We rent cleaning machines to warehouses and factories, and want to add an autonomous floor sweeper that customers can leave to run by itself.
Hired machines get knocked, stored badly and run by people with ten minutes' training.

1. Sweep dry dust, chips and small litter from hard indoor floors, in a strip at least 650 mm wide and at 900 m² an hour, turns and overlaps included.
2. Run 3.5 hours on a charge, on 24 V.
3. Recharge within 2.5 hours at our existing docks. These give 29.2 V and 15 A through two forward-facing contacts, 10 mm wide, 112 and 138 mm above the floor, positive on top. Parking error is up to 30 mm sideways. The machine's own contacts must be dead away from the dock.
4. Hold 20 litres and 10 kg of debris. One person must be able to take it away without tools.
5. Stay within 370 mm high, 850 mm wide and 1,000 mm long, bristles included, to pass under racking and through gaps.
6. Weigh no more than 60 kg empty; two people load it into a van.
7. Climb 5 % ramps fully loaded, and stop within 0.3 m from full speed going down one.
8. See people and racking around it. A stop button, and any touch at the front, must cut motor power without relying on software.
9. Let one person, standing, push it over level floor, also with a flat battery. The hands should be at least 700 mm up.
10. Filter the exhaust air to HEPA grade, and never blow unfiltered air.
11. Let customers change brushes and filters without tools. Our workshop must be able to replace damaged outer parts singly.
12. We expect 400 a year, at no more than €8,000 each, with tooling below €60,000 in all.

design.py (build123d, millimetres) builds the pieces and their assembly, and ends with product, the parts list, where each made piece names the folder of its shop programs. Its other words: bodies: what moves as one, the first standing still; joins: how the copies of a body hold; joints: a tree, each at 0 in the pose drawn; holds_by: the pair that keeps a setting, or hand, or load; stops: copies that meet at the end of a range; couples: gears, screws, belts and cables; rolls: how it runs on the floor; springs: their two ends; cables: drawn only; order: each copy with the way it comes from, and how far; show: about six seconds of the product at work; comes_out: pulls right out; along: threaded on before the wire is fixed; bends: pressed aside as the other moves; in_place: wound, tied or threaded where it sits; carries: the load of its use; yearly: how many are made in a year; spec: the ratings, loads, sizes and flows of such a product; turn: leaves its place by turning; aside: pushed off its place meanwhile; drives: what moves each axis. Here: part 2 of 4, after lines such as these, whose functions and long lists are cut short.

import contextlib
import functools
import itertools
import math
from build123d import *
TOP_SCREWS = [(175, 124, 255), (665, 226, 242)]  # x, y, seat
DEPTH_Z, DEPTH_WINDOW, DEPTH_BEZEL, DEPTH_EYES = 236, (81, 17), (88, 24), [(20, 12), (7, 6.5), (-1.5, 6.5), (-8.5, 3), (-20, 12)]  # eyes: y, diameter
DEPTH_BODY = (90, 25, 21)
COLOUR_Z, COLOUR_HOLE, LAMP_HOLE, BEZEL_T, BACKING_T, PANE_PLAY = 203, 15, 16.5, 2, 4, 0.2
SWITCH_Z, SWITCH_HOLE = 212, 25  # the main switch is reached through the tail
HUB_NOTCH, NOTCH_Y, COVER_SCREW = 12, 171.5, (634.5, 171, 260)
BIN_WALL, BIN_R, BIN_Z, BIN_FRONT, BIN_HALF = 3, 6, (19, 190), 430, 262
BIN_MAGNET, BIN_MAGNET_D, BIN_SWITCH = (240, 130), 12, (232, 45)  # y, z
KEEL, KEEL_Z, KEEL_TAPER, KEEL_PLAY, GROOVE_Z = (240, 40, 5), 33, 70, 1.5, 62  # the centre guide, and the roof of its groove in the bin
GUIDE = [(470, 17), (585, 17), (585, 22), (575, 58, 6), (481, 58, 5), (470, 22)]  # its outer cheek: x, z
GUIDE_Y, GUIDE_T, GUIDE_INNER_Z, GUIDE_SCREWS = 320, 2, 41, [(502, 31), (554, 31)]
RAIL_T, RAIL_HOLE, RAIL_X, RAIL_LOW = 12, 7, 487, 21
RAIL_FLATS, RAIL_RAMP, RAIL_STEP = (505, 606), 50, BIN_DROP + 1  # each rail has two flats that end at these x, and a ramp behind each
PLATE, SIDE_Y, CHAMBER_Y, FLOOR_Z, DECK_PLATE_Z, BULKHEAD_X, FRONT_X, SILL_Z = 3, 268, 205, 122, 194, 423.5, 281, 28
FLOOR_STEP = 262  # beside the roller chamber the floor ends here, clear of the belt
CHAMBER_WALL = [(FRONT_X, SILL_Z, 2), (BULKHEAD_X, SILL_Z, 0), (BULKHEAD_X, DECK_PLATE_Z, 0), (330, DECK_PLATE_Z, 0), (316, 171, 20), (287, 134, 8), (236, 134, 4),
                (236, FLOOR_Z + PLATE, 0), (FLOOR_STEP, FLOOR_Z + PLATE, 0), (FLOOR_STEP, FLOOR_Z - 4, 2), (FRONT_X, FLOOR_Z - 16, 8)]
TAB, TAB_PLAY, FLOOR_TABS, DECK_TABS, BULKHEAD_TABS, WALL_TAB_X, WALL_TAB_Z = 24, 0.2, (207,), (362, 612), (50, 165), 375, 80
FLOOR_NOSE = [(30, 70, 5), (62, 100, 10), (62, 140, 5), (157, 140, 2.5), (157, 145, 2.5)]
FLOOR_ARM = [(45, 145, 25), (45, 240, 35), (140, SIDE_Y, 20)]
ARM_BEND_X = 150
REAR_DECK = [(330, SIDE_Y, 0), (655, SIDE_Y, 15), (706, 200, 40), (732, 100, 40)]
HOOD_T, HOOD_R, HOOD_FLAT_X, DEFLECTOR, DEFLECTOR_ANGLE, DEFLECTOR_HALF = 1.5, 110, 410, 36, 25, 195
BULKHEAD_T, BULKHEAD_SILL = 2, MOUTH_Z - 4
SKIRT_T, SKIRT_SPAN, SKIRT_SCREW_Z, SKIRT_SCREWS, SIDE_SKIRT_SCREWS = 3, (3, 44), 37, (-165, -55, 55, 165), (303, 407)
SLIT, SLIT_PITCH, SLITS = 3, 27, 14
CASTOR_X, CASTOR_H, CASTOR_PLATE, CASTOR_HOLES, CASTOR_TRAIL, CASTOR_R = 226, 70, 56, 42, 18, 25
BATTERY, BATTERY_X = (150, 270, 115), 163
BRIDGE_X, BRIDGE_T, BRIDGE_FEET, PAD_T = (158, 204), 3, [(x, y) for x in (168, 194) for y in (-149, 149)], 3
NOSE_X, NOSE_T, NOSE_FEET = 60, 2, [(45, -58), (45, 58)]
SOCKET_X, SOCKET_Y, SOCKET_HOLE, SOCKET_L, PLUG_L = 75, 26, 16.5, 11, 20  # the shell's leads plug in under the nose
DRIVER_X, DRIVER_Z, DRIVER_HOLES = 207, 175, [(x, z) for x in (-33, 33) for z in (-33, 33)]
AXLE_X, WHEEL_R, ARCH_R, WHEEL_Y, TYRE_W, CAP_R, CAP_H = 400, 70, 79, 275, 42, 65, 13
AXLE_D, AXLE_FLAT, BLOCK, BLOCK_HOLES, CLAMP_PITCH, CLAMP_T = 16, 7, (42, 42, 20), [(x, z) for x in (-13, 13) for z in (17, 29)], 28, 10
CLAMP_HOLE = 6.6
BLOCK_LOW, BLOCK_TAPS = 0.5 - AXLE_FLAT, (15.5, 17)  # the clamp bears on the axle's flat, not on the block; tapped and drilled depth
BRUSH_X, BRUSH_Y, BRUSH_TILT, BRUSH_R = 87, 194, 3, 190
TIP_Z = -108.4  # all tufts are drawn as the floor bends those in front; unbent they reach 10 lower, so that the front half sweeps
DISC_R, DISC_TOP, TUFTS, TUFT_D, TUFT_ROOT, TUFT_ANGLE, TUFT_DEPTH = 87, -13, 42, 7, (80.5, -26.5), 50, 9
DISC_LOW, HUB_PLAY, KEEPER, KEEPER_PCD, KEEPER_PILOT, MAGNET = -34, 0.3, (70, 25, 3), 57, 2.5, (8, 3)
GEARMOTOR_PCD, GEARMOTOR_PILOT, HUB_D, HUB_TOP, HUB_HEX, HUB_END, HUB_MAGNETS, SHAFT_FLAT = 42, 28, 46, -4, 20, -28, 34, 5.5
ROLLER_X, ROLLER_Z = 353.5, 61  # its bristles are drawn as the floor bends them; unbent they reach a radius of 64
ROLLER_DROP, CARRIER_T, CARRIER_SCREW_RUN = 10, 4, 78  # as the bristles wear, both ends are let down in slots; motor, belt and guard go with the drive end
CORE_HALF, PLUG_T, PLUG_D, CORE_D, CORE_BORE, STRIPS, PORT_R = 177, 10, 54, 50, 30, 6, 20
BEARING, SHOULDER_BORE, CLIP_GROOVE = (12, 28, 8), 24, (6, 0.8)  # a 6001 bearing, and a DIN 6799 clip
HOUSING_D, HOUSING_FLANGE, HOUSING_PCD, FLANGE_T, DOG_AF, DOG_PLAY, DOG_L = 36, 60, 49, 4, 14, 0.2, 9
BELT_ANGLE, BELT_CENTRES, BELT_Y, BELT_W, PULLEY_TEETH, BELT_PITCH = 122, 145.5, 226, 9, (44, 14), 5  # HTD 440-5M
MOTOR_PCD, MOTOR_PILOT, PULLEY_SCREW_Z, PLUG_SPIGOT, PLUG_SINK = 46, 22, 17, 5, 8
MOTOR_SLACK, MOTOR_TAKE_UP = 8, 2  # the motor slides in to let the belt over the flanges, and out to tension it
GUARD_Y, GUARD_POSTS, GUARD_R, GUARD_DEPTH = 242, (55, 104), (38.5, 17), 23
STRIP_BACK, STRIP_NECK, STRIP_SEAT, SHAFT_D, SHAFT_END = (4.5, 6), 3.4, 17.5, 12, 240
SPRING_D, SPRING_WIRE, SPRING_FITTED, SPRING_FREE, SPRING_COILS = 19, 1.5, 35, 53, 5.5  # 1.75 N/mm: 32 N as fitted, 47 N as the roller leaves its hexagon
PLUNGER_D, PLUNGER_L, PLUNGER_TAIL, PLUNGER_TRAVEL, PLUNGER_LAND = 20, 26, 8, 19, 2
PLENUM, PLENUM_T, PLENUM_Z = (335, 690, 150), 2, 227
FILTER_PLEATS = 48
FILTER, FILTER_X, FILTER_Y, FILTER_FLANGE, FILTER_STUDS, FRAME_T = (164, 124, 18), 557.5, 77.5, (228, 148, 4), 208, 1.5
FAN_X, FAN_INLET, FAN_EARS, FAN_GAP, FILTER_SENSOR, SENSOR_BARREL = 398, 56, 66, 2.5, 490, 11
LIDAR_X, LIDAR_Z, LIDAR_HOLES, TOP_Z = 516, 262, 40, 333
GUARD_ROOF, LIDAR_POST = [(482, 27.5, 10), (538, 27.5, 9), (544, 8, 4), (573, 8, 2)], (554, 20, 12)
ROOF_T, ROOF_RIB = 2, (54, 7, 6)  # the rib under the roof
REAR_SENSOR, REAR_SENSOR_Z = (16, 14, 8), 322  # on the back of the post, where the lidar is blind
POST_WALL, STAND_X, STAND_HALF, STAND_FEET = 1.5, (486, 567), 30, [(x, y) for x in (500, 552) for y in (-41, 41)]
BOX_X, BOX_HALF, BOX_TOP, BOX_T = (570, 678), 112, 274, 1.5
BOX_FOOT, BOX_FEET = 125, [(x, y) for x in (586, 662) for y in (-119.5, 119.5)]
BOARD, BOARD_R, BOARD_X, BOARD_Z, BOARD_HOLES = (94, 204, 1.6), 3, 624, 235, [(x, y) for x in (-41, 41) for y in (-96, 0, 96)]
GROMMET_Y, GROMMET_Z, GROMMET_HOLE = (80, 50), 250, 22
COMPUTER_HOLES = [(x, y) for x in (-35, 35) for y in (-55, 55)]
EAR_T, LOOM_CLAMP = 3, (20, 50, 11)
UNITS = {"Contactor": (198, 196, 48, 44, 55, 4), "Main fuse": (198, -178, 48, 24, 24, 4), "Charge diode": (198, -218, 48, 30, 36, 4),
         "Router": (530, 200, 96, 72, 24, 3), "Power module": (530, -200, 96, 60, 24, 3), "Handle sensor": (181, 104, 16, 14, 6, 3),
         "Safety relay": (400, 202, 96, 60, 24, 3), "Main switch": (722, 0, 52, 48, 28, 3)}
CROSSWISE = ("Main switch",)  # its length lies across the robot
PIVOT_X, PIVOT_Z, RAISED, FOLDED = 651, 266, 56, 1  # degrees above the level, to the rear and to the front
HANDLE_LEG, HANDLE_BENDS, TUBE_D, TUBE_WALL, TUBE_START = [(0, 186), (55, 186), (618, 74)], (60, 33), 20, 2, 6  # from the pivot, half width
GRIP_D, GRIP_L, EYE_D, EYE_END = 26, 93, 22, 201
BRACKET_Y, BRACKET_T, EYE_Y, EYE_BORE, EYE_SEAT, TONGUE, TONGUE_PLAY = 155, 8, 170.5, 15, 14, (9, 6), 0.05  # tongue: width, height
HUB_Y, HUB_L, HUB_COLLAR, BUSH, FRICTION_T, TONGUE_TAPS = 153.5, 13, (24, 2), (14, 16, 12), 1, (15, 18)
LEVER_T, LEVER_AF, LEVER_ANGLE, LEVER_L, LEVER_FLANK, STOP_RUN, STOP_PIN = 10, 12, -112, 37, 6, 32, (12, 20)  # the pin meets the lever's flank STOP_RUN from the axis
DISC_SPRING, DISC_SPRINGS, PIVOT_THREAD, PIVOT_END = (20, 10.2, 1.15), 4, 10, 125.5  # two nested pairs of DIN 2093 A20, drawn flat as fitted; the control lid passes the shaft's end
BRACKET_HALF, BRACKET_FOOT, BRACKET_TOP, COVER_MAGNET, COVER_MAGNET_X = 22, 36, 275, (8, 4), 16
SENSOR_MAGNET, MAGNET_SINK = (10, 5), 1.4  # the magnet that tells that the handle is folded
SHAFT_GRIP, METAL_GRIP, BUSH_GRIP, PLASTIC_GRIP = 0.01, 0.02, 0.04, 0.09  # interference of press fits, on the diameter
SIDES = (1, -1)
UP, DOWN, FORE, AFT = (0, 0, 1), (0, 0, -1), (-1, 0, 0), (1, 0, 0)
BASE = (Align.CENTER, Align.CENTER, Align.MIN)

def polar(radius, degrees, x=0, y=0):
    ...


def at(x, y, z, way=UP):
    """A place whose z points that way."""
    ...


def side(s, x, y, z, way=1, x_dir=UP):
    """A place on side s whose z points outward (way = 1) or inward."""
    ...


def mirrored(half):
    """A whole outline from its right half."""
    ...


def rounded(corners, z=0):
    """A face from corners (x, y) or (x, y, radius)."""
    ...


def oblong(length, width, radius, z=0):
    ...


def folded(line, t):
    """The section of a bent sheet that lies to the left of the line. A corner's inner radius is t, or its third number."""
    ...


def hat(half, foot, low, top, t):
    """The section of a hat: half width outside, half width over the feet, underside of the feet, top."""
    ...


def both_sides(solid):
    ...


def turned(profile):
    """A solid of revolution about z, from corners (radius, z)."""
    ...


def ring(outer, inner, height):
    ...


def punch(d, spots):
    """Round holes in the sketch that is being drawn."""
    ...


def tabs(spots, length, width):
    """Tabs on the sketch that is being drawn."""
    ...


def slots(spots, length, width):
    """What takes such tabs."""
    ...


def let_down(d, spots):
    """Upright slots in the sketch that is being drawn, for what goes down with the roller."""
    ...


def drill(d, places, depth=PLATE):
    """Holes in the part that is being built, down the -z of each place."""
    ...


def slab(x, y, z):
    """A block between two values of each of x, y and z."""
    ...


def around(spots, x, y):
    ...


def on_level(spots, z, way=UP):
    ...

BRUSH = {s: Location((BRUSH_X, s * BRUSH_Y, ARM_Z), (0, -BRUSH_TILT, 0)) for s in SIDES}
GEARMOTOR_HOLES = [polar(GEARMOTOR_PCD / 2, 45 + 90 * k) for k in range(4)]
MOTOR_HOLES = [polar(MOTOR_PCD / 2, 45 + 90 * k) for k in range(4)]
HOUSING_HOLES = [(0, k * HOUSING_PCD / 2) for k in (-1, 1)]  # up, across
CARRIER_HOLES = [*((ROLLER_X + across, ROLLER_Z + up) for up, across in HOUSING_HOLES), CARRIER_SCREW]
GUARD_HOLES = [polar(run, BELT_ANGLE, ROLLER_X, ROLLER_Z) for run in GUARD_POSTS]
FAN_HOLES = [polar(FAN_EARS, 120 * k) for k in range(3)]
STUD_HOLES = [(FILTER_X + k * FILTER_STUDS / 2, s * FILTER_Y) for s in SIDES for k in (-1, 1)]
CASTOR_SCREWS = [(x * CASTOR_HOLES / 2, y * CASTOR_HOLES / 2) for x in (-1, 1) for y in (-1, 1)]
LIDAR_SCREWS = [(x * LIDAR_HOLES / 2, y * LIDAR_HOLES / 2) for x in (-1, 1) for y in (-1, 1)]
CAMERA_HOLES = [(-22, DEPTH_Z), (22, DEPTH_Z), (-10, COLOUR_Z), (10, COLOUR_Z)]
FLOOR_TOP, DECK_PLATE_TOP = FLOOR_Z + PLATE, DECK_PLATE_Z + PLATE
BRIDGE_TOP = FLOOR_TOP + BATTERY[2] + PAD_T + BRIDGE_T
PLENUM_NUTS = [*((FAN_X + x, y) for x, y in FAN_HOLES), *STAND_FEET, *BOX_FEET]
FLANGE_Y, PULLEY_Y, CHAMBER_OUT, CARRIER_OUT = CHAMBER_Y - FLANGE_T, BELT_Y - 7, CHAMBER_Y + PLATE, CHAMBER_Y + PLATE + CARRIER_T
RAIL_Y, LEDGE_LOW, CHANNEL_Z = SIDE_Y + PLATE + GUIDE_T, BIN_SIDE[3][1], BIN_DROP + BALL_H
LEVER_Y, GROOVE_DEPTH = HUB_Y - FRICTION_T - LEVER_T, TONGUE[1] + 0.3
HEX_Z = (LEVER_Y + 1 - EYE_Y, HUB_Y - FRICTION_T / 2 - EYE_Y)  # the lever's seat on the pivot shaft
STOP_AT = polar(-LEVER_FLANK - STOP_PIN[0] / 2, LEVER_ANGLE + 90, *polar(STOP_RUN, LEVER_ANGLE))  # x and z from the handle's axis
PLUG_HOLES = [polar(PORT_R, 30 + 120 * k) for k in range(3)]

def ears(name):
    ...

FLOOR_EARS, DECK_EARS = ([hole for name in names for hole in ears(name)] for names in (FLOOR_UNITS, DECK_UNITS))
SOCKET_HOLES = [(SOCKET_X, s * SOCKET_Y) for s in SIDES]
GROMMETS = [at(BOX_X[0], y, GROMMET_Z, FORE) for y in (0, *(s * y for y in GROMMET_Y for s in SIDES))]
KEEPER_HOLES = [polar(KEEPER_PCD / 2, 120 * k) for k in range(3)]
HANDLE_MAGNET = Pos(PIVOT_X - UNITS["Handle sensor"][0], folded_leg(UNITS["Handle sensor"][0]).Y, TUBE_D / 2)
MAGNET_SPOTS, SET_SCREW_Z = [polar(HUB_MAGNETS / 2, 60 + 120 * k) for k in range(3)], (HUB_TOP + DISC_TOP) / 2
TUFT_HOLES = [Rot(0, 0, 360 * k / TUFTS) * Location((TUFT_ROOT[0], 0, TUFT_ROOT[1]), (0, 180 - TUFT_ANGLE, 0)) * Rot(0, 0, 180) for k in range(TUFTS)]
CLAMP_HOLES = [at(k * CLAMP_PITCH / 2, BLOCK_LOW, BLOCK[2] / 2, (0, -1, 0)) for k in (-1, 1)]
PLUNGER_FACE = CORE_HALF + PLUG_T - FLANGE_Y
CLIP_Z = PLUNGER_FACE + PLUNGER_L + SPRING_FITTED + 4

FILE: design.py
def make_floor():
    """Its two arms are bent down, so that the brushes tip forward."""
    start, slot = ARM_BEND_X - 2, FLOOR_NOSE[-1][1]
    lie = Location((ARM_BEND_X, 0, FLOOR_Z), (0, -BRUSH_TILT, 0)) * Pos(-ARM_BEND_X, 0, 0)
    with BuildPart() as arm:
        extrude(lie * rounded([*FLOOR_ARM, (start, SIDE_Y), (start, slot)]), PLATE)
        with BuildSketch(Plane.XZ.offset(-SIDE_Y)):
            add(folded([polar(2, 180 + BRUSH_TILT, ARM_BEND_X, FLOOR_Z), (ARM_BEND_X, FLOOR_Z), (ARM_BEND_X + 2, FLOOR_Z)], PLATE))
        extrude(amount=SIDE_Y - slot)
        drill(GEARMOTOR_PILOT + 0.3, [BRUSH[1] * Pos(0, 0, PLATE)])
        drill(5.5, [BRUSH[1] * Pos(*hole, PLATE) for hole in GEARMOTOR_HOLES])
    with BuildPart() as p:
        with BuildSketch(Plane.XY.offset(FLOOR_Z)):
            add(rounded(mirrored([*FLOOR_NOSE, (ARM_BEND_X + 2, slot), (ARM_BEND_X + 2, SIDE_Y), (FLOOR_STEP, SIDE_Y), (FLOOR_STEP, CHAMBER_Y), (FRONT_X, CHAMBER_Y)])))
            tabs([(x, s * SIDE_Y) for x in FLOOR_TABS for s in SIDES], TAB, 2 * PLATE)
            punch(SOCKET_HOLE, SOCKET_HOLES)
            punch(5, BRIDGE_FEET)  # for clinch studs
            punch(4, [*NOSE_FEET, *FLOOR_EARS])
        extrude(amount=PLATE)
        add(both_sides(arm.solid()))
    return p.part


def make_chamber_wall():
    """Drawn in x and z; the same for both sides. Its slots set the roller's height."""
    with BuildPart() as p:
        with BuildSketch():
            add(rounded(CHAMBER_WALL))
            tabs([(WALL_TAB_X, DECK_PLATE_Z)], TAB, 2 * PLATE)
            tabs([(BULKHEAD_X, WALL_TAB_Z)], 2 * BULKHEAD_T, TAB)
            let_down(HOUSING_D + 0.3, [(ROLLER_X, ROLLER_Z)])
            let_down(5.5, CARRIER_HOLES)
            punch(3, [(x, SKIRT_SCREW_Z) for x in SIDE_SKIRT_SCREWS])  # M3
        extrude(amount=PLATE)
    return p.part


def make_hood():
    """It leads what the roller throws up over to the bin, and its lip sends it down."""
    front = FRONT_X + BULKHEAD_T - HOOD_T
    lip = polar(DEFLECTOR, -DEFLECTOR_ANGLE, HOOD_FLAT_X, DECK_PLATE_Z)
    with BuildPart() as p:
        with BuildSketch(Plane.XZ):
            add(folded([lip, (HOOD_FLAT_X, DECK_PLATE_Z), (front, DECK_PLATE_Z, HOOD_R - HOOD_T), (front, SILL_Z)], HOOD_T))
        extrude(amount=CHAMBER_Y, both=True)
        add(both_sides(slab((HOOD_FLAT_X - 6, lip[0] + 5), (DEFLECTOR_HALF, SIDE_Y), (SILL_Z, DECK_PLATE_TOP))), mode=Mode.SUBTRACT)
        drill(3.4, [at(front, y, SKIRT_SCREW_Z, FORE) for y in SKIRT_SCREWS])
    return p.part


def make_bulkhead():
    """Drawn in y and z."""
    with BuildPart() as p:
        with BuildSketch():
            add(rounded(mirrored([(SILL_Z, SIDE_Y), (DECK_PLATE_Z, SIDE_Y), (DECK_PLATE_Z, CHAMBER_Y), (BULKHEAD_SILL, CHAMBER_Y, 4)])).mirror(Plane((0, 0, 0), z_dir=(1, -1, 0))))
            with Locations(*((s * SIDE_Y, z) for z in BULKHEAD_TABS for s in SIDES)):
                Rectangle(2 * PLATE, TAB)
            slots([(s * (CHAMBER_Y + PLATE / 2), WALL_TAB_Z) for s in SIDES], PLATE, TAB)
            slots([(0, KEEL_Z + KEEL[2] / 2)], TAB, KEEL[2])
            punch(3.4, [(y, SKIRT_SCREW_Z) for y in SKIRT_SCREWS])
            punch(12.2, [BIN_SWITCH])
        extrude(amount=BULKHEAD_T, dir=UP)
    return p.part


def make_centre_guide():
    """Long and narrow, so that the bin can't wedge; its point finds the bin's groove from 15 aside."""
    length, width, thick = KEEL
    with BuildPart() as p:
        with BuildSketch():
            add(rounded(mirrored([(0, width / 2), (length - KEEL_TAPER, width / 2, 40), (length, 4, 3)])))
            tabs([(0, 0)], 2 * BULKHEAD_T, TAB)
        extrude(amount=thick)
    return p.part


def make_rear_deck():
    with BuildPart() as p:
        with BuildSketch(Plane.XY.offset(DECK_PLATE_Z)):
            add(rounded(mirrored(REAR_DECK)))
            tabs([(x, s * SIDE_Y) for x in DECK_TABS for s in SIDES], TAB, 2 * PLATE)
            slots([(WALL_TAB_X, s * (CHAMBER_Y + PLATE / 2)) for s in SIDES], TAB, PLATE)
            slots([(PIVOT_X, s * (BRACKET_Y + BRACKET_T / 2)) for s in SIDES], TAB, BRACKET_T)
            with Locations(*((FILTER_X, s * FILTER_Y) for s in SIDES)):
                RectangleRounded(FILTER[0] + 1, FILTER[1] + 1, 3, mode=Mode.SUBTRACT)
            punch(5, [*STUD_HOLES, *((TOP_SCREWS[1][0], s * TOP_SCREWS[1][1]) for s in SIDES)])  # for clinch studs
            punch(3, DECK_EARS)  # M3
        extrude(amount=PLATE)
    return p.part


def make_castor_bracket():
    half = CASTOR_PLATE / 2 + 8
    with BuildPart() as p:
        with BuildSketch(Plane.YZ.offset(CASTOR_X)):
            add(folded([(-half, FLOOR_Z), (-half, CASTOR_H), (half, CASTOR_H), (half, FLOOR_Z)], PLATE))
        extrude(amount=CASTOR_PLATE / 2 + 2, both=True)
        drill(5.5, on_level(around(CASTOR_SCREWS, CASTOR_X, 0), CASTOR_H, DOWN))
    return p.part


def make_plenum():
    """The clean side of the filters; its corners are welded shut."""
    (front, rear, half), t = PLENUM, PLENUM_T
    with BuildPart() as p:
        with BuildSketch(Plane.XZ):
            add(folded([(rear, DECK_PLATE_TOP), (rear, PLENUM_Z), (front, PLENUM_Z), (front, DECK_PLATE_TOP)], t))
        extrude(amount=half - 3 * t, both=True)
        with BuildSketch(Plane.YZ.offset((front + rear) / 2)):
            add(folded([(half, DECK_PLATE_TOP), (half, PLENUM_Z), (-half, PLENUM_Z), (-half, DECK_PLATE_TOP)], t))
        extrude(amount=(rear - front) / 2 - 3 * t, both=True)
        low = (DECK_PLATE_TOP, PLENUM_Z - 3 * t)
        add(both_sides(slab((front + t + 0.3, rear - t - 0.3), (half - t, half), low)))
        add([slab(x, (t + 0.3 - half, half - t - 0.3), low) for x in ((front, front + t), (rear - t, rear))])
        drill(FAN_INLET, [at(FAN_X, 0, PLENUM_Z)])
        drill(5.4, on_level(PLENUM_NUTS, PLENUM_Z))  # for M4 clinch nuts
        drill(12.2, on_level([(FILTER_SENSOR, s * FILTER_Y) for s in SIDES], PLENUM_Z))
    return p.part


def make_pivot_bracket():
    """Drawn in x and z about the handle's axis."""
    foot, top, shoulder = DECK_PLATE_TOP - PIVOT_Z, BRACKET_TOP - PIVOT_Z, STOP_AT[1] + STOP_PIN[0]
    with BuildPart() as p:
        with BuildSketch():
            add(rounded([(-BRACKET_FOOT, foot), (BRACKET_FOOT, foot), (BRACKET_HALF, foot + 24, 20), (BRACKET_HALF, top, 2),
                         (-BRACKET_HALF, top, 2), (-BRACKET_HALF, shoulder), (-BRACKET_FOOT, shoulder - 5, 8)]))
            tabs([(0, foot)], TAB, 2 * PLATE)
            with Locations((0, top)):
                SlotCenterToCenter(2 * top, EYE_D + TAB_PLAY, rotation=90, mode=Mode.SUBTRACT)
            punch(STOP_PIN[0] - METAL_GRIP, [STOP_AT])
            punch(3, [(COVER_SCREW[0] - PIVOT_X, COVER_SCREW[2] - PIVOT_Z)])  # M3
        extrude(amount=BRACKET_T)
    return p.part


def make_pivot_hub():
    """z runs outward; its collar lies against the bracket, and both ends are friction faces."""
    r, bore, collar = EYE_D / 2, BUSH[1] / 2, BRACKET_Y + BRACKET_T - HUB_Y
    return turned([(bore + 0.3, 0), (r, 0), (r, collar), (HUB_COLLAR[0] / 2, collar), (HUB_COLLAR[0] / 2, collar + HUB_COLLAR[1]), (r, collar + HUB_COLLAR[1]), (r, HUB_L),
                   (bore + 0.3, HUB_L), (bore, HUB_L - 0.3), (bore, 0.3)])


# ================================================================ sheet parts that are screwed on
def make_battery_bridge():
    length, width, _ = BATTERY
    reach = length / 2 + 1 + BRIDGE_T
    with BuildPart() as p:
        with BuildSketch(Plane.YZ.offset(BRIDGE_X[0])):
            add(hat(width / 2 + 1 + BRIDGE_T, BRIDGE_FEET[1][1] + 10, FLOOR_TOP, BRIDGE_TOP, BRIDGE_T))
        extrude(amount=BRIDGE_X[1] - BRIDGE_X[0])
        with BuildSketch(Plane.XZ):
            add(folded([(BATTERY_X + k * reach, z) for k, z in ((1, BRIDGE_TOP - 36), (1, BRIDGE_TOP), (-1, BRIDGE_TOP), (-1, BRIDGE_TOP - 36))], BRIDGE_T))
        extrude(amount=22, both=True)
        drill(5.5, on_level(BRIDGE_FEET, FLOOR_TOP + BRIDGE_T))
        drill(7.1, on_level([(TOP_SCREWS[0][0], s * TOP_SCREWS[0][1]) for s in SIDES], BRIDGE_TOP))  # for M5 clinch standoffs
        drill(3, on_level(ears("Handle sensor"), BRIDGE_TOP))  # M3
    return p.part


def make_nose_bracket():
    half, top, t = NOSE_FEET[1][1] + 9, DEPTH_Z + 10, NOSE_T
    with BuildPart() as p:
        with BuildSketch(Plane.XZ):
            add(folded([(NOSE_FEET[1][0] - 11, FLOOR_TOP), (NOSE_X + t, FLOOR_TOP), (NOSE_X + t, top)], t))
        extrude(amount=half, both=True)
        with BuildSketch(Plane.YZ):
            add(rounded([(-half, FLOOR_Z), (half, FLOOR_Z), (half, FLOOR_TOP + 20, 20), (32, top, 6), (-32, top, 6), (-half, FLOOR_TOP + 20, 20)]))
        extrude(amount=2 * NOSE_X, mode=Mode.INTERSECT)
        drill(4.5, on_level(NOSE_FEET, FLOOR_TOP + t))
        drill(3.4, [at(NOSE_X, y, z, FORE) for y, z in CAMERA_HOLES])
        drill(12, [at(NOSE_X, 0, z, FORE) for z in (DEPTH_Z - 4, COLOUR_Z)])  # for the cameras' plugs
    return p.part


def make_right_guide():
    """A channel that carries the bin's rail; its outer cheek closes the flank behind the wheel."""
    inner, low, top = SIDE_Y + PLATE, GUIDE[0][1], GUIDE[3][1]
    with BuildPart() as p:
        with BuildSketch(Plane.YZ.offset(AXLE_X)):
            add(folded([(inner, GUIDE_INNER_Z), (inner, low), (GUIDE_Y, low), (GUIDE_Y, top)], GUIDE_T))
        extrude(amount=200)
        extrude(Plane.XZ * rounded(GUIDE), -GUIDE_Y, mode=Mode.INTERSECT)
        drill(5.5, [side(1, x, inner + GUIDE_T, z) for x, z in GUIDE_SCREWS])
    return p.part


def make_left_guide():
    return make_right_guide().mirror(Plane.XZ)


def make_bin_rail():
    """Drawn in x and z. Its flats lie before and behind the bin's centre of mass; its ramps let the bin down level onto its castors."""
    (first, second), top = RAIL_FLATS, LEDGE_LOW
    with BuildPart() as p:
        with BuildSketch():
            add(rounded([(RAIL_X, RAIL_LOW, 2), (second + RAIL_RAMP, RAIL_LOW, 2), (second + RAIL_RAMP, top - 2 * RAIL_STEP, 2), (second, top - RAIL_STEP, 20),
                         (first + RAIL_RAMP, top - RAIL_STEP, 20), (first, top, 20), (RAIL_X, top, 3)]))
            punch(RAIL_HOLE, GUIDE_SCREWS)
        extrude(amount=RAIL_T)
    return p.part


def carrier(arm):
    """Drawn in x and z: outside a chamber wall, it covers the slots and is the nut of the three screws that clamp that end of the roller."""
    r, along = HOUSING_FLANGE / 2 + 2, Location((ROLLER_X, ROLLER_Z, 0), BELT_ANGLE)
    with BuildPart() as p:
        with BuildSketch():
            add(along * rounded(mirrored([(-r, 0, 0), (-r, r, r), (r, r, 30), *arm])[1:]))
            punch(HOUSING_D + 0.3, [(ROLLER_X, ROLLER_Z)])
            punch(5, CARRIER_HOLES)  # M5
        extrude(amount=CARRIER_T)
    return p.part


def make_idler_plate():
    return carrier([(CARRIER_SCREW_RUN + 16, 16, 10)])

def make_drive_plate():
    """It also carries the motor, in slots that tension the belt, and the guard."""
    half, middle = MOTOR_PCD / 2 + 2, BELT_CENTRES + (MOTOR_TAKE_UP - MOTOR_SLACK) / 2
    with BuildPart() as p:
        add(carrier([(CARRIER_SCREW_RUN, half, 30), (BELT_CENTRES + half + MOTOR_TAKE_UP, half, 8)]))
        with BuildSketch(), Locations(Location((*polar(middle, BELT_ANGLE, ROLLER_X, ROLLER_Z), 0), BELT_ANGLE)):
            SlotCenterToCenter(MOTOR_SLACK + MOTOR_TAKE_UP, MOTOR_PILOT + 0.4)
            with Locations(*MOTOR_HOLES):
                SlotCenterToCenter(MOTOR_SLACK + MOTOR_TAKE_UP, 4.5)
        extrude(amount=CARRIER_T, mode=Mode.SUBTRACT)
        drill(4, on_level(GUARD_HOLES, CARRIER_T), CARRIER_T)  # for clinch studs
    return p.part


def make_belt_guard():
    """A tray over the belt, with x from the roller to the motor; each side is bent in toward the wall."""
    (big, small), t = GUARD_R, HOOD_T
    lean = math.degrees(math.acos((big - small) / BELT_CENTRES))
    facet, end = 90 - lean / 2, small * math.tan(math.radians(lean / 2))
    corners = [polar(big / math.cos(math.radians(facet / 2)), lean + (k + 0.5) * facet) for k in range(4)] + [(BELT_CENTRES + small, y) for y in (-end, end)]
    with BuildPart() as p:
        with BuildSketch():
            add(rounded(corners))
            punch(4.5, [(run, 0) for run in GUARD_POSTS])
        extrude(amount=t)
        for a, b in itertools.pairwise(Vector(c) for c in corners + corners[:1]):
            across = Plane((a + b) / 2, x_dir=(b - a).cross(Vector(UP)), z_dir=a - b)
            extrude(across * folded([(-t, 0), (t, 0), (t, -GUARD_DEPTH)], t), (b - a).length / 2 - t, both=True)
    return p.part


def make_rear_skirt():
    """Drawn in y and z."""
    with BuildPart() as p:
        with BuildSketch():
            with Locations((0, sum(SKIRT_SPAN) / 2)):
                RectangleRounded(2 * CHAMBER_Y - 1, SKIRT_SPAN[1] - SKIRT_SPAN[0], 1)
            punch(3.4, [(y, SKIRT_SCREW_Z) for y in SKIRT_SCREWS])
        extrude(amount=SKIRT_T)
    return p.part


def make_front_skirt():
    """Slit into fingers, which give way to chips."""
    with BuildPart() as p:
        add(make_rear_skirt())
        with BuildSketch(), GridLocations(SLIT_PITCH, 0, SLITS, 1):
            SlotOverall(2 * SILL_Z, SLIT, rotation=90)
        extrude(amount=SKIRT_T, mode=Mode.SUBTRACT)
    return p.part


def make_skirt_strip():
    with BuildPart() as p:
        with BuildSketch(Plane((0, SKIRT_SCREW_Z, 0))):
            RectangleRounded(2 * SKIRT_SCREWS[-1] + 30, 14, 3)
            punch(3, [(y, 0) for y in SKIRT_SCREWS])  # M3
        extrude(amount=PLATE)
    return p.part


def make_side_skirt():
    """Drawn in x and z."""
    front, rear = FRONT_X + BULKHEAD_T + SKIRT_T + 0.5, BULKHEAD_X - SKIRT_T - 0.5
    with BuildPart() as p:
        with BuildSketch():
            add(rounded([(front, SKIRT_SPAN[0], 1), (rear, SKIRT_SPAN[0], 1), (rear, SKIRT_SPAN[1], 1), (front, SKIRT_SPAN[1], 1)]))
            let_down(HOUSING_FLANGE + 2, [(ROLLER_X, ROLLER_Z)])
            punch(3.4, [(x, SKIRT_SCREW_Z) for x in SIDE_SKIRT_SCREWS])
        extrude(amount=SKIRT_T)
    return p.part


def make_filter_frame():
    with BuildPart() as p:
        with BuildSketch():
            RectangleRounded(*FILTER_FLANGE[:2], 6)
            RectangleRounded(FILTER[0] - 4, FILTER[1] - 4, 4, mode=Mode.SUBTRACT)
            punch(6, [(k * FILTER_STUDS / 2, 0) for k in (-1, 1)])
        extrude(amount=FRAME_T)
    return p.part


def make_lidar_stand():
    with BuildPart() as p:
        with BuildSketch(Plane.YZ.offset(STAND_X[0])):
            add(hat(STAND_HALF, STAND_FEET[1][1] + 9, PLENUM_Z, LIDAR_Z, PLATE))
        extrude(amount=STAND_X[1] - STAND_X[0])
        drill(4.5, on_level(STAND_FEET, PLENUM_Z + PLATE))
        drill(3.4, on_level(around(LIDAR_SCREWS, LIDAR_X, 0), LIDAR_Z))
        drill(14, [at(LIDAR_X, 0, LIDAR_Z)])  # for the lidar's plug
        drill(6, [at(LIDAR_POST[0] - 4, 0, LIDAR_Z)])  # vents the post, and lets the rear sensor's lead through
    return p.part


def make_lidar_post():
    _, length, width = LIDAR_POST
    with BuildPart() as p:
        with BuildSketch():
            RectangleRounded(length, width, POST_WALL + 0.5)
            RectangleRounded(length - 2 * POST_WALL, width - 2 * POST_WALL, 0.5, mode=Mode.SUBTRACT)
        extrude(amount=TOP_Z - ROOF_T - LIDAR_Z)
        drill(6, [at(length / 2, 0, REAR_SENSOR_Z - LIDAR_Z, AFT)], 2 * POST_WALL)  # for the rear sensor's lead
    return p.part


def make_lidar_roof():
    with BuildPart() as p:
        extrude(rounded(mirrored(GUARD_ROOF), TOP_Z - ROOF_T), ROOF_T)
    return p.part


def make_lidar_rib():
    """Drawn in x and z, from the corner between post and roof."""
    length, depth, thick = ROOF_RIB
    with BuildPart() as p:
        extrude(rounded([(0, 0), (-length, 0), (-length, -3), (-length / 4, -depth), (0, -depth)]), thick)
    return p.part


def make_control_tray():
    (front, rear), t = BOX_X, BOX_T
    with BuildPart() as p:
        with BuildSketch(Plane.XZ):
            add(folded([(front, BOX_TOP - 2 * t), (front, PLENUM_Z), (rear, PLENUM_Z), (rear, BOX_TOP - 2 * t)], t))
        extrude(amount=BOX_HALF - t - 0.5, both=True)
        extrude(Pos((front + rear) / 2, 0) * oblong(rear - front - 8 * t, 2 * BOX_FOOT, 4, PLENUM_Z), t)
        drill(4.5, on_level(BOX_FEET, PLENUM_Z + t))
        drill(4.2, on_level(around(BOARD_HOLES, BOARD_X, 0), PLENUM_Z + t))  # for M3 clinch standoffs
        drill(GROMMET_HOLE, GROMMETS)
        drill(SOCKET_HOLE, [at(rear, 0, GROMMET_Z, AFT)])
    return p.part


def make_control_lid():
    with BuildPart() as p:
        with BuildSketch(Plane.YZ.offset(BOX_X[0])):
            add(hat(BOX_HALF, BOX_FOOT, PLENUM_Z + BOX_T, BOX_TOP, BOX_T))
        extrude(amount=BOX_X[1] - BOX_X[0])
        drill(4.5, on_level(BOX_FEET, PLENUM_Z + 2 * BOX_T))
        drill(3.4, on_level(around(COMPUTER_HOLES, BOARD_X, 0), BOX_TOP))
    return p.part


def make_control_board():
    with BuildPart() as p:
        with BuildSketch():
            RectangleRounded(*BOARD[:2], BOARD_R)
            punch(3.2, BOARD_HOLES)
        extrude(amount=BOARD[2])
    return p.part


# ================================================================ machined parts
def make_axle_block():
    """About the axle, with y up and z outward from the block's inner face."""
    width, height, thick = BLOCK
    with BuildPart() as p:
        with BuildSketch():
            with Locations((0, BLOCK_LOW + height / 2)):
                Rectangle(width, height)
            with Locations((0, -AXLE_D / 2)):
                SlotCenterToCenter(AXLE_D, AXLE_D, rotation=90, mode=Mode.SUBTRACT)
            punch(5, BLOCK_HOLES)  # M5
        extrude(amount=thick)
        drill(6, CLAMP_HOLES, BLOCK_TAPS[0])  # M6
        drill(5, CLAMP_HOLES, BLOCK_TAPS[1])
    return p.part


def make_axle_clamp():
    with BuildPart() as p:
        with BuildSketch():
            RectangleRounded(BLOCK[0] + 4, BLOCK[2] - 1, 2)
            punch(CLAMP_HOLE, [(k * CLAMP_PITCH / 2, 0) for k in (-1, 1)])
        extrude(amount=CLAMP_T)
    return p.part


def make_brush_hub():
    """z runs up, from 0 at the underside of the arm that carries the gearmotor; the hub hangs below it."""
    r = SHAFT_D / 2
    with BuildPart() as p:
        add(turned([(r, HUB_END), (r, HUB_TOP - 0.4), (r + 0.4, HUB_TOP), (HUB_D / 2 - 0.4, HUB_TOP), (HUB_D / 2, HUB_TOP - 0.4), (HUB_D / 2, DISC_TOP), (r + 1, DISC_TOP), (r + 1, HUB_END)]))
        with BuildSketch(Plane.XY.offset(HUB_END)):
            RegularPolygon(HUB_HEX / 2, 6, major_radius=False)
            punch(SHAFT_D, [(0, 0)])
        extrude(amount=DISC_TOP - HUB_END)
        add(turned([(HUB_HEX / 2 - 0.2, HUB_END), (HUB_HEX, HUB_END), (HUB_HEX, HUB_END + HUB_HEX / 2 + 0.2)]), mode=Mode.SUBTRACT)  # lead-in
        drill(MAGNET[0] + 0.1, on_level(MAGNET_SPOTS, DISC_TOP, DOWN), MAGNET[1])
        drill(5, [at(HUB_D / 2, 0, SET_SCREW_Z, AFT)], HUB_D / 2)  # M5
    return p.part


def make_brush_disc():
    (r, z), lean = TUFT_ROOT, math.tan(math.radians(TUFT_ANGLE))
    low, seat, floor = DISC_LOW, (KEEPER[0] + 0.5) / 2, DISC_TOP - KEEPER[2]
    with BuildPart() as p:
        add(turned([(0, floor), (seat, floor), (seat, DISC_TOP), (DISC_R - 0.5, DISC_TOP), (DISC_R, DISC_TOP - 0.5), (DISC_R, z + (DISC_R - r) * lean),
                    (r + (low - z) / lean, low), (r - 14, low), (r - 20, HUB_END), (0, HUB_END)]))  # the recess takes the steel keeper
        with BuildSketch(Plane.XY.offset(HUB_END)):
            RegularPolygon((HUB_HEX + HUB_PLAY) / 2, 6, major_radius=False)
        extrude(amount=-HUB_END, mode=Mode.SUBTRACT)
        drill(TUFT_D, TUFT_HOLES, TUFT_DEPTH)
        drill(KEEPER_PILOT, on_level(KEEPER_HOLES, floor), floor - HUB_END)
    return p.part


def make_keeper():
    """The hub's magnets hold the brush by it."""
    with BuildPart() as p:
        with BuildSketch():
            Circle(KEEPER[0] / 2)
            punch(KEEPER[1], [(0, 0)])
            punch(4, KEEPER_HOLES)
        extrude(amount=KEEPER[2])
    return p.part


def make_drive_housing():
    """z runs outward from the flange's face in the roller chamber; one seat for two 6001 bearings."""
    end, r, seat = PULLEY_Y - FLANGE_Y, HOUSING_D / 2, (BEARING[1] - METAL_GRIP) / 2
    with BuildPart() as p:
        add(turned([(seat + 0.4, 0), (HOUSING_FLANGE / 2, 0), (HOUSING_FLANGE / 2, FLANGE_T), (r, FLANGE_T), (r, end - 0.5), (r - 0.5, end), (SHOULDER_BORE / 2, end),
                    (SHOULDER_BORE / 2, 2 * BEARING[2]), (seat, 2 * BEARING[2]), (seat, 0.4)]))
        drill(5.5, on_level(HOUSING_HOLES, 0, DOWN), FLANGE_T)
    return p.part


def make_drive_shaft():
    """Its hexagon turns the roller, which the idler's spring pushes against its collar."""
    nose, end, r = PLUNGER_FACE - DOG_L, SHAFT_END - FLANGE_Y, SHAFT_D / 2 - 0.01
    seat, seats = (BEARING[0] + SHAFT_GRIP) / 2, 2 * BEARING[2]  # m5, for two 6001 bearings with C3 clearance
    with BuildPart() as p:
        with BuildSketch(Plane.XY.offset(nose)):
            RegularPolygon(DOG_AF / 2, 6, major_radius=False)
        extrude(amount=PLUNGER_FACE - nose)
        add(turned([(DOG_AF / 2 - 0.2, nose), (DOG_AF / 2 + 1.8, nose), (DOG_AF / 2 + 1.8, nose + 2)]), mode=Mode.SUBTRACT)  # lead-in
        add(turned([(0, PLUNGER_FACE), (10, PLUNGER_FACE), (10, -2.5), (8, -0.5), (8, 0), (seat, 0), (seat, seats), (r, seats + 1), (r, end - 0.5), (r - 0.5, end), (0, end)]))
    return p.part


def make_idler_housing():
    r, floor, pilot = PLUNGER_D / 2, PLUNGER_FACE + PLUNGER_L + SPRING_FITTED, CARRIER_OUT - FLANGE_Y
    with BuildPart() as p:
        add(turned([(r + 0.4, 0), (HOUSING_FLANGE / 2, 0), (HOUSING_FLANGE / 2, FLANGE_T), (HOUSING_D / 2, FLANGE_T), (HOUSING_D / 2, pilot - 0.5),
                    (HOUSING_D / 2 - 0.5, pilot), (r + 4, pilot), (r + 4, floor + 2.5), (r + 3.5, floor + 3), (PLUNGER_TAIL / 2 + 0.1, floor + 3),
                    (PLUNGER_TAIL / 2 + 0.1, floor), (r, floor), (r, 0.4)]))
        drill(5.5, on_level(HOUSING_HOLES, 0, DOWN), FLANGE_T)
    return p.part


def make_plunger():
    """A spring holds its nose in the roller's 6001 bearing, tapered so that the roller can swing down off it; the groove takes a DIN 6799 clip."""
    nose, body, tail, back = SHAFT_D / 2 - 0.04, PLUNGER_D / 2 - 0.04, PLUNGER_TAIL / 2, PLUNGER_FACE + PLUNGER_L
    neck, width, tip = CLIP_GROOVE[0] / 2, CLIP_GROOVE[1], PLUNGER_FACE - BEARING[2]
    return turned([(0, tip), (nose - 1.5, tip), (nose, PLUNGER_FACE - PLUNGER_LAND), (nose, PLUNGER_FACE), (8, PLUNGER_FACE), (8, PLUNGER_FACE + 1), (body, PLUNGER_FACE + 3), (body, back - 0.4),
                   (body - 0.4, back), (tail + 1.5, back), (tail + 1.5, back + SPRING_FITTED - PLUNGER_TRAVEL), (tail, back + SPRING_FITTED - PLUNGER_TRAVEL),
                   (tail, CLIP_Z), (neck, CLIP_Z), (neck, CLIP_Z + width), (tail, CLIP_Z + width), (tail, CLIP_Z + 3.5),
                   (tail - 0.5, CLIP_Z + 4), (0, CLIP_Z + 4)])


def make_idler_spring():
    """The room that the coil takes as fitted"""
    return ring(SPRING_D, SPRING_D - 2 * SPRING_WIRE, SPRING_FITTED)


def core_section():
    """Six T-slots for strip brushes, with a screw port between each two."""
    depth, width = STRIP_BACK
    with BuildSketch() as s:
        Circle(CORE_D / 2)
        Circle(CORE_BORE / 2, mode=Mode.SUBTRACT)
        with PolarLocations(STRIP_SEAT, STRIPS):
            Rectangle(depth + 0.2, width + 0.3, align=(Align.MIN, Align.CENTER), mode=Mode.SUBTRACT)
            Rectangle(CORE_D, STRIP_NECK + 0.3, align=(Align.MIN, Align.CENTER), mode=Mode.SUBTRACT)
        with PolarLocations(PORT_R, STRIPS, 180 / STRIPS):
            Circle(1.55, mode=Mode.SUBTRACT)
    return s.face()


def make_roller_core():
    with BuildPart() as p:
        extrude(core_section(), CORE_HALF, both=True)
    return p.part


def plug(bore):
    """An end of the roller, with z outward from the core's end."""
    r = CORE_BORE / 2 - 0.1
    with BuildPart() as p:
        add(turned([(r - 0.5, -PLUG_SPIGOT), (r, 0.5 - PLUG_SPIGOT), (r, 0), (PLUG_D / 2, 0), (PLUG_D / 2, PLUG_T - 1), (PLUG_D / 2 - 1, PLUG_T), *bore]))
        drill(4.5, on_level(PLUG_HOLES, PLUG_T), PLUG_T)
        add([Pos(*hole, PLUG_T) * turned([(0, 0), (PLUG_SINK / 2, 0), (0, -PLUG_SINK / 2)]) for hole in PLUG_HOLES], mode=Mode.SUBTRACT)
    return p.part


def make_drive_plug():
    with BuildPart() as p:
        add(plug([(0, PLUG_T), (0, -PLUG_SPIGOT)]))
        with BuildSketch():
            RegularPolygon((DOG_AF + DOG_PLAY) / 2, 6, major_radius=False)
        extrude(amount=PLUG_T, both=True, mode=Mode.SUBTRACT)
    return p.part


def make_idler_plug():
    seat, floor = (BEARING[1] - PLASTIC_GRIP) / 2, PLUG_T - BEARING[2]  # for a 6001 bearing
    return plug([(seat + 0.4, PLUG_T), (seat, PLUG_T - 0.4), (seat, floor), (SHOULDER_BORE / 2, floor), (SHOULDER_BORE / 2, -PLUG_SPIGOT)])


# ================================================================ handle; x runs along it from the pivots
def handle_path():
    spots = [(TUBE_START, HANDLE_LEG[0][1]), *HANDLE_LEG[1:]]
    with BuildLine() as line:
        FilletPolyline(*spots, *((x, -y) for x, y in spots[::-1]), radius=[*HANDLE_BENDS, *HANDLE_BENDS[::-1]])
    return line.wire()


def make_handle_tube():
    path = handle_path()
    with BuildPart() as p:
        with BuildSketch(Plane(path @ 0, z_dir=path % 0)):
            Circle(TUBE_D / 2)
            Circle(TUBE_D / 2 - TUBE_WALL, mode=Mode.SUBTRACT)
        sweep(path=path)
        drill(EYE_D, [side(s, 0, EYE_END, 0) for s in SIDES], 2 * TUBE_D)  # coped to the eyes
        drill(SENSOR_MAGNET[0] + 0.1, [HANDLE_MAGNET], SENSOR_MAGNET[1] + 2)
    return p.part


def make_handle_eye():
    """z runs outward from the shaft's flange; the groove slides onto its tongue."""
    end, r = EYE_END - EYE_Y, EYE_D / 2
    with BuildPart() as p:
        add(turned([(3.3, 0), (r, 0), (r, end - 0.5), (r - 0.5, end), (EYE_BORE / 2, end), (EYE_BORE / 2, EYE_SEAT), (3.3, EYE_SEAT)]))
        Box(2 * EYE_D, TONGUE[0], GROOVE_DEPTH, align=BASE, mode=Mode.SUBTRACT)
    return p.part


def pivot_blank():
    """The pivot shaft as it is turned, with M10 on its end."""
    flange, shoulder, end, top = HUB_Y + HUB_L + FRICTION_T - EYE_Y, HEX_Z[0], PIVOT_END - EYE_Y, TONGUE[1]
    r, journal, stud = EYE_D / 2, BUSH[0] / 2 - 0.02, PIVOT_THREAD / 2
    return turned([(0, end), (stud - 1, end), (stud, end + 1), (stud, shoulder), (journal - 0.5, shoulder), (journal, shoulder + 0.5), (journal, flange), (r, flange),
                   (r, top - 0.5), (r - 0.5, top), (0, top)])


def make_pivot_shaft():
    """z runs outward from the face of its flange."""
    r, (width, height) = EYE_D / 2, TONGUE
    with BuildPart() as p:
        add(pivot_blank())
        add(both_sides(slab((-r, r), ((width - TONGUE_PLAY) / 2, r), (0, height))), mode=Mode.SUBTRACT)
        with BuildSketch(Plane.XY.offset(HEX_Z[0])):
            Circle(r)
            add(hexagon(LEVER_AF - TONGUE_PLAY), mode=Mode.SUBTRACT)
        extrude(amount=HEX_Z[1] - HEX_Z[0], mode=Mode.SUBTRACT)
        drill(6, [at(0, 0, height)], TONGUE_TAPS[0])  # M6
        drill(5, [at(0, 0, height)], TONGUE_TAPS[1])
    return p.part


def make_stop_lever():
    """x runs along the handle, as on the shaft."""
    r, tip = EYE_D / 2 + 0.5, (LEVER_L, 1)
    back = polar(r, math.degrees(math.atan2(*tip[::-1]) + math.acos(r / math.hypot(*tip))))
    with BuildSketch() as outline:
        Circle(r)
        add(rounded([(0, -LEVER_FLANK), (LEVER_L, -LEVER_FLANK, 2), (*tip, 3), back]))
        fillet(outline.vertices().sort_by_distance((r, -LEVER_FLANK))[0], 4)
    with BuildPart() as p:
        with BuildSketch():
            add(outline.face(), rotation=LEVER_ANGLE - RAISED)
            add(hexagon(LEVER_AF), mode=Mode.SUBTRACT)
        extrude(amount=LEVER_T)
    return p.part


# ================================================================ bought units, to their catalogue sizes
def make_hub_motor_stator():
    """z runs outward from the tyre's inner face, x is up. The leads of motor and brake leave through the axle."""
    r, end = AXLE_D / 2, SIDE_Y - BLOCK[2] - 2 - WHEEL_Y
    face = SIDE_Y + PLATE - WHEEL_Y
    with BuildPart() as p:
        add(turned([(4.75, end), (r - 0.5, end), (r, end + 0.5), (r, face), (12, face), (12, 0), (10, 0), (10, 9), (48, 9), (48, 33), (7.5, 33), (7.5, 40), (0, 40), (0, 6), (4.75, 6)]))
        add(slab((-r, -AXLE_FLAT), (-r, r), (end, face - 1)), mode=Mode.SUBTRACT)
    return p.part


def make_hub_motor_rotor():
    rim, top = CAP_R - 2.4, TYRE_W + 5.3
    return turned([(10.05, 0.2), (60, 0.2), (60, TYRE_W), (rim - 0.5, TYRE_W), (rim - 0.5, TYRE_W + 1.5), (rim - 0.05, TYRE_W + 2.6), (rim - 0.05, top - 0.8), (rim - 0.8, top), (0, top),
                   (0, 40.5), (7.55, 40.5), (7.55, 35), (49, 35), (49, 7), (10.05, 7)])


def make_tyre():
    return turned([(60, 0), (WHEEL_R, 0, 6), (WHEEL_R, TYRE_W, 4), (60, TYRE_W)])


def make_castor_plate():
    with BuildPart() as p:
        with BuildSketch():
            RectangleRounded(CASTOR_PLATE, CASTOR_PLATE, 6)
            punch(5.5, CASTOR_SCREWS)
        extrude(amount=-2.5)
        add(turned([(0, 0), (18, 0), (18, -7), (6, -7), (6, -12.1), (9, -12.1), (9, -14), (0, -14)]))
    return p.part


def make_castor_fork():
    axle = (CASTOR_TRAIL, CASTOR_R - CASTOR_H)
    with BuildPart() as p:
        with BuildSketch(Plane.XZ):
            add(rounded([(-14, -7.05), (-14, -18, 8), (axle[0] - 4, axle[1] - 12, 8), (axle[0] + 10, axle[1] - 4, 7), (16, -7.05)]))
        extrude(amount=13.5, both=True)
        add(slab((-20, 40), (-11, 11), (-60, -12)), mode=Mode.SUBTRACT)
        add(Pos(0, 0, -12) * ring(38, 12.1, 4.95))
        drill(12.1, [at(0, 0, -7)], 5)
        add(at(axle[0], -15, axle[1], (0, 1, 0)) * Solid.make_cylinder(4, 30))
    return p.part


def make_castor_wheel():
    return turned([(4.05, -10.9), (8, -10.9), (8, -10), (CASTOR_R, -10, 4), (CASTOR_R, 10, 4), (8, 10), (8, 10.9), (4.05, 10.9)])


def motor(profile, holes, z, size):
    with BuildPart() as p:
        add(turned(profile))
        drill(size, on_level(holes, z, DOWN if z else UP), 8)
    return p.part


def make_gearmotor():
    r = GEARMOTOR_PILOT / 2
    return motor([(6.05, 0.5), (r, 0.5), (r, PLATE), (26, PLATE), (26, 48), (24.5, 49), (24.5, 52), (26, 53), (26, 100, 3), (0, 100), (0, 16), (6.05, 16)], GEARMOTOR_HOLES, PLATE, 5)


def make_gearmotor_shaft():
    r = SHAFT_D / 2 - 0.01
    with BuildPart() as p:
        add(turned([(0, -22), (r - 0.5, -22), (r, -21.5), (r, 15.5), (0, 15.5)]))
        add(slab((SHAFT_FLAT, r), (-r, r), (-22, HUB_TOP)), mode=Mode.SUBTRACT)
    return p.part


def make_roller_motor():
    return motor([(4.05, 2), (MOTOR_PILOT / 2, 2), (MOTOR_PILOT / 2, 0), (28.5, 0, 1), (28.5, -95, 3), (0, -95), (0, -80), (15.5, -80), (15.5, -14), (4.05, -14)], MOTOR_HOLES, 0, 4)


def make_roller_motor_rotor():
    return turned([(0, -79.5), (15, -79.5), (15, -14.5), (3.99, -14.5), (3.99, 30.5), (3.5, 31), (0, 31)])


def pulley_radius(teeth):
    return teeth * BELT_PITCH / math.tau - 0.57  # over the tips of HTD 5M


def pulley(teeth, bore, hub, flange, screw):
    r = pulley_radius(teeth)
    with BuildPart() as p:
        with BuildSketch(Plane.XY.offset(2)):
            Circle(r)
            with PolarLocations(r - 0.5, teeth):
                Circle(1.55, mode=Mode.SUBTRACT)
        extrude(amount=BELT_W + 1)
        add([turned([(0, -2), (8, -2), (8, 1), (r + flange, 1), (r + flange, 2), (0, 2)]), turned([(0, 12), (r + flange, 12), (r + flange, 13), (hub / 2, 13), (hub / 2, 21), (0, 21)])])
        drill(bore, [at(0, 0, 21)], 23)
        drill(screw, [at(hub / 2, 0, PULLEY_SCREW_Z, AFT)], hub / 2)
    return p.part


def make_roller_pulley():
    return pulley(PULLEY_TEETH[0], SHAFT_D, 28, 2, 5)


def make_motor_pulley():
    return pulley(PULLEY_TEETH[1], 8, 16, 2.5, 4)


def belt_band(big, small):
    """The outline round both pulleys, with x from the roller to the motor."""
    lean = math.degrees(math.acos((big - small) / BELT_CENTRES))
    with BuildSketch() as s:
        with BuildLine():
            a = ThreePointArc(polar(big, lean), (-big, 0), polar(big, -lean))
            b = ThreePointArc(polar(small, lean, BELT_CENTRES), (BELT_CENTRES + small, 0), polar(small, -lean, BELT_CENTRES))
            Line(a @ 0, b @ 0)
            Line(a @ 1, b @ 1)
        make_face()
    return s.face()


def make_belt():
    """Its back, without the teeth"""
    big, small = (pulley_radius(teeth) + 0.02 for teeth in PULLEY_TEETH)
    with BuildPart() as p:
        with BuildSketch():
            add(belt_band(big + 1.7, small + 1.7))
            add(belt_band(big, small), mode=Mode.SUBTRACT)
        extrude(amount=BELT_W / 2, both=True)
    return p.part


@functools.cache
def make_strip_brush():
    depth, width = STRIP_BACK
    back, lip = STRIP_SEAT + 0.05, STRIP_SEAT + depth
    with BuildPart() as p:
        extrude(rounded(mirrored([(back, width / 2), (lip, width / 2), (lip, STRIP_NECK / 2), (CORE_D / 2 + 1, STRIP_NECK / 2), (ROLLER_Z - 0.3, 5.5)])), CORE_HALF - 0.2, both=True)
        with BuildSketch(Plane.XZ):  # the bristles stand in bunches
            with Locations((ROLLER_Z + 8, 0)), GridLocations(0, 12, 1, 29):
                Ellipse(42, 2, mode=Mode.ADD)
        extrude(amount=8, both=True, mode=Mode.SUBTRACT)
    return p.part


@functools.cache
def make_tuft():
    """A bunch of forty nylon bristles, lying along x in the brush disc; not all are drawn"""
    root, spread, columns, layers = TUFT_HOLES[0], 48, 6, 4
    section = lambda size, place: (Pos(place - root.position) * root * rounded([(size, -1.35 * size), (size, 1.35 * size), (-size, 0)])).outer_wire()
    with BuildPart() as p:
        add(root * Solid.make_cylinder((TUFT_D + PLASTIC_GRIP) / 2, TUFT_DEPTH + 1, Plane.XY.offset(-TUFT_DEPTH)))
        loft([root * oblong(8, 11.4, 0, 0.1), root * oblong(9, 16.9, 0, spread)], ruled=True)
        bristles = []
        for i, j in itertools.product(range(columns), range(layers)):
            across, down = i - (columns - 1) / 2, j - (layers - 1) / 2
            foot = (root * Pos(-2.2 * down, -2.8 * across, spread)).position
            tip = Vector(*polar(BRUSH_R - 7 * j, (across + (j * 3 % layers - 1.5) / layers) * 360 / TUFTS / columns), TIP_Z)
            tip += (foot - tip).normalized() * 1.6 * ((2 * i + 3 * j) % 5)
            bristles.append(Solid.make_loft([section(1, foot), section(0.4, tip)], ruled=True))
        add(bristles)
    return p.part


def make_filter():
    (length, width, height), pleats = FILTER, FILTER_PLEATS
    pitch = (length - 8) / pleats
    zigzag = [(pitch * (k / 2 - pleats / 2), height - 1 if k % 2 else -1) for k in range(2 * pleats + 1)]
    with BuildPart() as p:
        extrude(oblong(*FILTER_FLANGE[:2], 6), -FILTER_FLANGE[2])
        extrude(oblong(length, width, 3), height)
        add(both_sides(slab((4 - length / 2, length / 2 - 4), (4, width / 2 - 4), (-10, height))), mode=Mode.SUBTRACT)
        extrude(Plane.XZ * rounded([*zigzag, *((x, z - 2.5) for x, z in zigzag[::-1])]), width / 2 - 1, both=True)
        drill(6, on_level([(k * FILTER_STUDS / 2, 0) for k in (-1, 1)], 0), FILTER_FLANGE[2])
    return p.part


def make_fan_housing():
    """z = 0 is the plenum's top; the air comes in from below and leaves to the right."""
    low, top = FAN_GAP, FAN_GAP + 34
    with BuildPart() as p:
        add(Pos(0, 0, low) * turned([(0, 0), (58, 0), (58, top - low, 3), (0, top - low)]))
        add(slab((0, 46), (0, 76), (low + 2, top - 4)))
        with BuildSketch():
            with PolarLocations(FAN_EARS - 5, 3):
                SlotOverall(22, 12)
        extrude(amount=6)
        add([Pos(0, 0, low + 2) * Solid.make_cylinder(55, 29), slab((2, 44), (0, 77), (low + 4, top - 6))], mode=Mode.SUBTRACT)
        add(Pos(0, 0, top - 15) * ring(30, 8.1, 13))
        drill(FAN_INLET - 6, [at(0, 0, 0, DOWN)], low + 2)
        drill(4.5, on_level(FAN_HOLES, 6), 6)
    return p.part


def make_impeller():
    with BuildPart() as p:
        add(turned([(0, 12), (8, 14), (16, 19), (46, 19), (46, 21), (4, 21), (4, 32), (0, 32)]))
        with BuildSketch(Plane.XY.offset(6)):
            with PolarLocations(34, 11):
                Rectangle(24, 1.2, rotation=40)
        extrude(amount=14)
    return p.part


def make_fan_gasket():
    return ring(FAN_INLET + 24, FAN_INLET, FAN_GAP + 1)


def make_filter_sensor():
    """A plunger switch; z = 0 is the plenum's top."""
    with BuildPart() as p:
        add(turned([(0, 0), (3.05, 0), (3.05, -SENSOR_BARREL), (6, -SENSOR_BARREL, 0.5), (6, 0), (7, 0), (7, 14), (0, 14)]))
        extrude(hexagon(17), 5)
    return p.part


def make_filter_sensor_plunger():
    """As the middle bar of a seated filter presses it in, 1.5 past its switching point."""
    tip = DECK_PLATE_Z + FILTER[2] - PLENUM_Z
    return turned([(0, tip), (3, tip, 1.5), (3, 0), (0, 0)])


def make_battery():
    length, width, height = BATTERY
    with BuildPart() as p:
        Box(*BATTERY, align=BASE)
        fillet(p.edges().filter_by(Axis.Z), 8)
        add(slab((length / 2, length / 2 + 12), (30, 66), (height - 50, height - 30)))  # its keyed power socket
    return p.part


def make_battery_pad():
    with BuildPart() as p:
        Box(BRIDGE_X[1] - BRIDGE_X[0] - 6, 180, PAD_T + 1, align=BASE)
    return p.part


def make_driver():
    """A brushless driver; z runs inward from the side plate, x is up."""
    with BuildPart() as p:
        Box(78, 78, 26, align=BASE)
        with BuildSketch(Plane.XY.offset(26)), GridLocations(0, 7, 1, 9):
            Rectangle(80, 4)
        extrude(amount=-8, mode=Mode.SUBTRACT)
        add(slab((39, 47), (-30, 30), (6, 20)))  # its plugs
        drill(4, on_level(DRIVER_HOLES, 0, DOWN), 8)
    return p.part

def eared(name):
    x, y, length, width, height, size = UNITS[name]
    holes, turn = around(ears(name), -x, -y), 90 * (name in CROSSWISE)
    with BuildPart() as p:
        Box(length, width, height, rotation=(0, 0, turn), align=BASE)
        fillet(p.edges().filter_by(Axis.Z), 2)
        with BuildSketch():
            SlotCenterToCenter(math.dist(*holes), 4 * size - 4, rotation=turn)
            punch(size + 0.5, holes)
        extrude(amount=EAR_T)
    return p.part


def make_main_switch():
    face, middle = UNITS["Main switch"][3] / 2, SWITCH_Z - DECK_PLATE_TOP
    with BuildPart() as p:
        add(eared("Main switch"))
        extrude(Plane.XY.offset(middle) * rounded([(face - 1, -10), (face + 4.5, -10, 1), (face + 2, 0, 8), (face + 2, 10, 1), (face - 1, 10)]), 6, both=True)  # its rocker
    return p.part


def make_socket():
    """z = 0 is the panel's face; the plug's ring screws onto its collar."""
    return turned([(0, -SOCKET_L), (8, -SOCKET_L), (8, 0), (10, 0), (10, 2), (7, 2), (7, 8), (5.5, 8), (5.5, 3), (0, 3)])


def make_lead_plug():
    return turned([(0, 3.5), (5.4, 3.5), (5.4, 8), (7, 8), (7, 2.5), (9, 2.5), (9, 11), (7.5, 12), (7.5, PLUG_L, 2), (0, PLUG_L)])


def make_service_socket():
    """The stem of the dust cap lies in its mouth."""
    return turned([(4, 0), (7, 0), (7, -2), (5.5, -2), (5.5, -12), (0, -12), (0, -5), (4, -5)])


def make_bin_switch():
    """z = 0 is the bulkhead's rear face."""
    return turned([(0, -22), (6, -22), (6, 0), (8, 0), (8, 2), (3.05, 2), (3.05, -6), (0, -6)])


def make_bin_switch_plunger():
    """As the shut bin presses it in."""
    gap = BIN_FRONT - BULKHEAD_X - BULKHEAD_T
    return turned([(0, -6), (3, -6), (3, gap, 1.5), (0, gap)])


def make_computer():
    with BuildPart() as p:
        Box(84, 124, 18, align=(Align.CENTER, Align.CENTER, Align.MAX))
        fillet(p.edges().filter_by(Axis.Z), 4)
        drill(3, on_level(COMPUTER_HOLES, 0), 6)
    return p.part


def make_lidar():
    with BuildPart() as p:
        extrude(oblong(50, 50, 4), 20)
        add(turned([(0, 20), (24.5, 20), (24.5, 41), (22, 42), (22, 53), (19, 54), (19, 57, 2), (0, 57)]))
        drill(3, on_level(LIDAR_SCREWS, 0, DOWN), 6)
    return p.part


def make_rear_sensor():
    """A distance sensor; z runs aft from the back of the lidar's post."""
    with BuildPart() as p:
        Box(*REAR_SENSOR, align=BASE)
        fillet(p.edges().filter_by(Axis.Z), 2)
    return p.part


def camera(outline, depth, holes):
    """z runs forward from the bracket, x across."""
    with BuildPart() as p:
        extrude(outline, depth)
        drill(3, on_level([(y, 0) for y, _ in holes], 0, DOWN), 6)
    return p.part


def make_depth_optics():
    """Its five eyes, on their carrier inside the camera."""
    with BuildPart() as p:
        extrude(oblong(56, 14, 2, DEPTH_BODY[2] - 4), 2)
        add([Solid.make_cylinder(d / 2, 3, Plane((y, 0, DEPTH_BODY[2] - 2))) for y, d in DEPTH_EYES])
    return p.part


def make_depth_camera():
    with BuildPart() as p:
        add(camera(oblong(*DEPTH_BODY[:2], 12), DEPTH_BODY[2], CAMERA_HOLES[:2]))
        add(make_depth_optics(), mode=Mode.SUBTRACT)
    return p.part


def make_colour_camera():
    with BuildPart() as p:
        add(camera(oblong(30, 22, 2), 12, CAMERA_HOLES[2:]))
        add(Solid.make_cylinder(7, 11, Plane.XY.offset(12)))
    return p.part


def make_lamp_nut():
    return turned([(8, 0), (9, 0), (9.5, 0.5), (9.5, 6.5), (9, 7), (8, 7)])


def make_lamp():
    return turned([(0, -13), (8, -13), (8, 0), (9.2, 0), (11, 0.8), (11, 2.5, 0.8), (9.5, 2.5), (9.5, 1), (0, 1)])
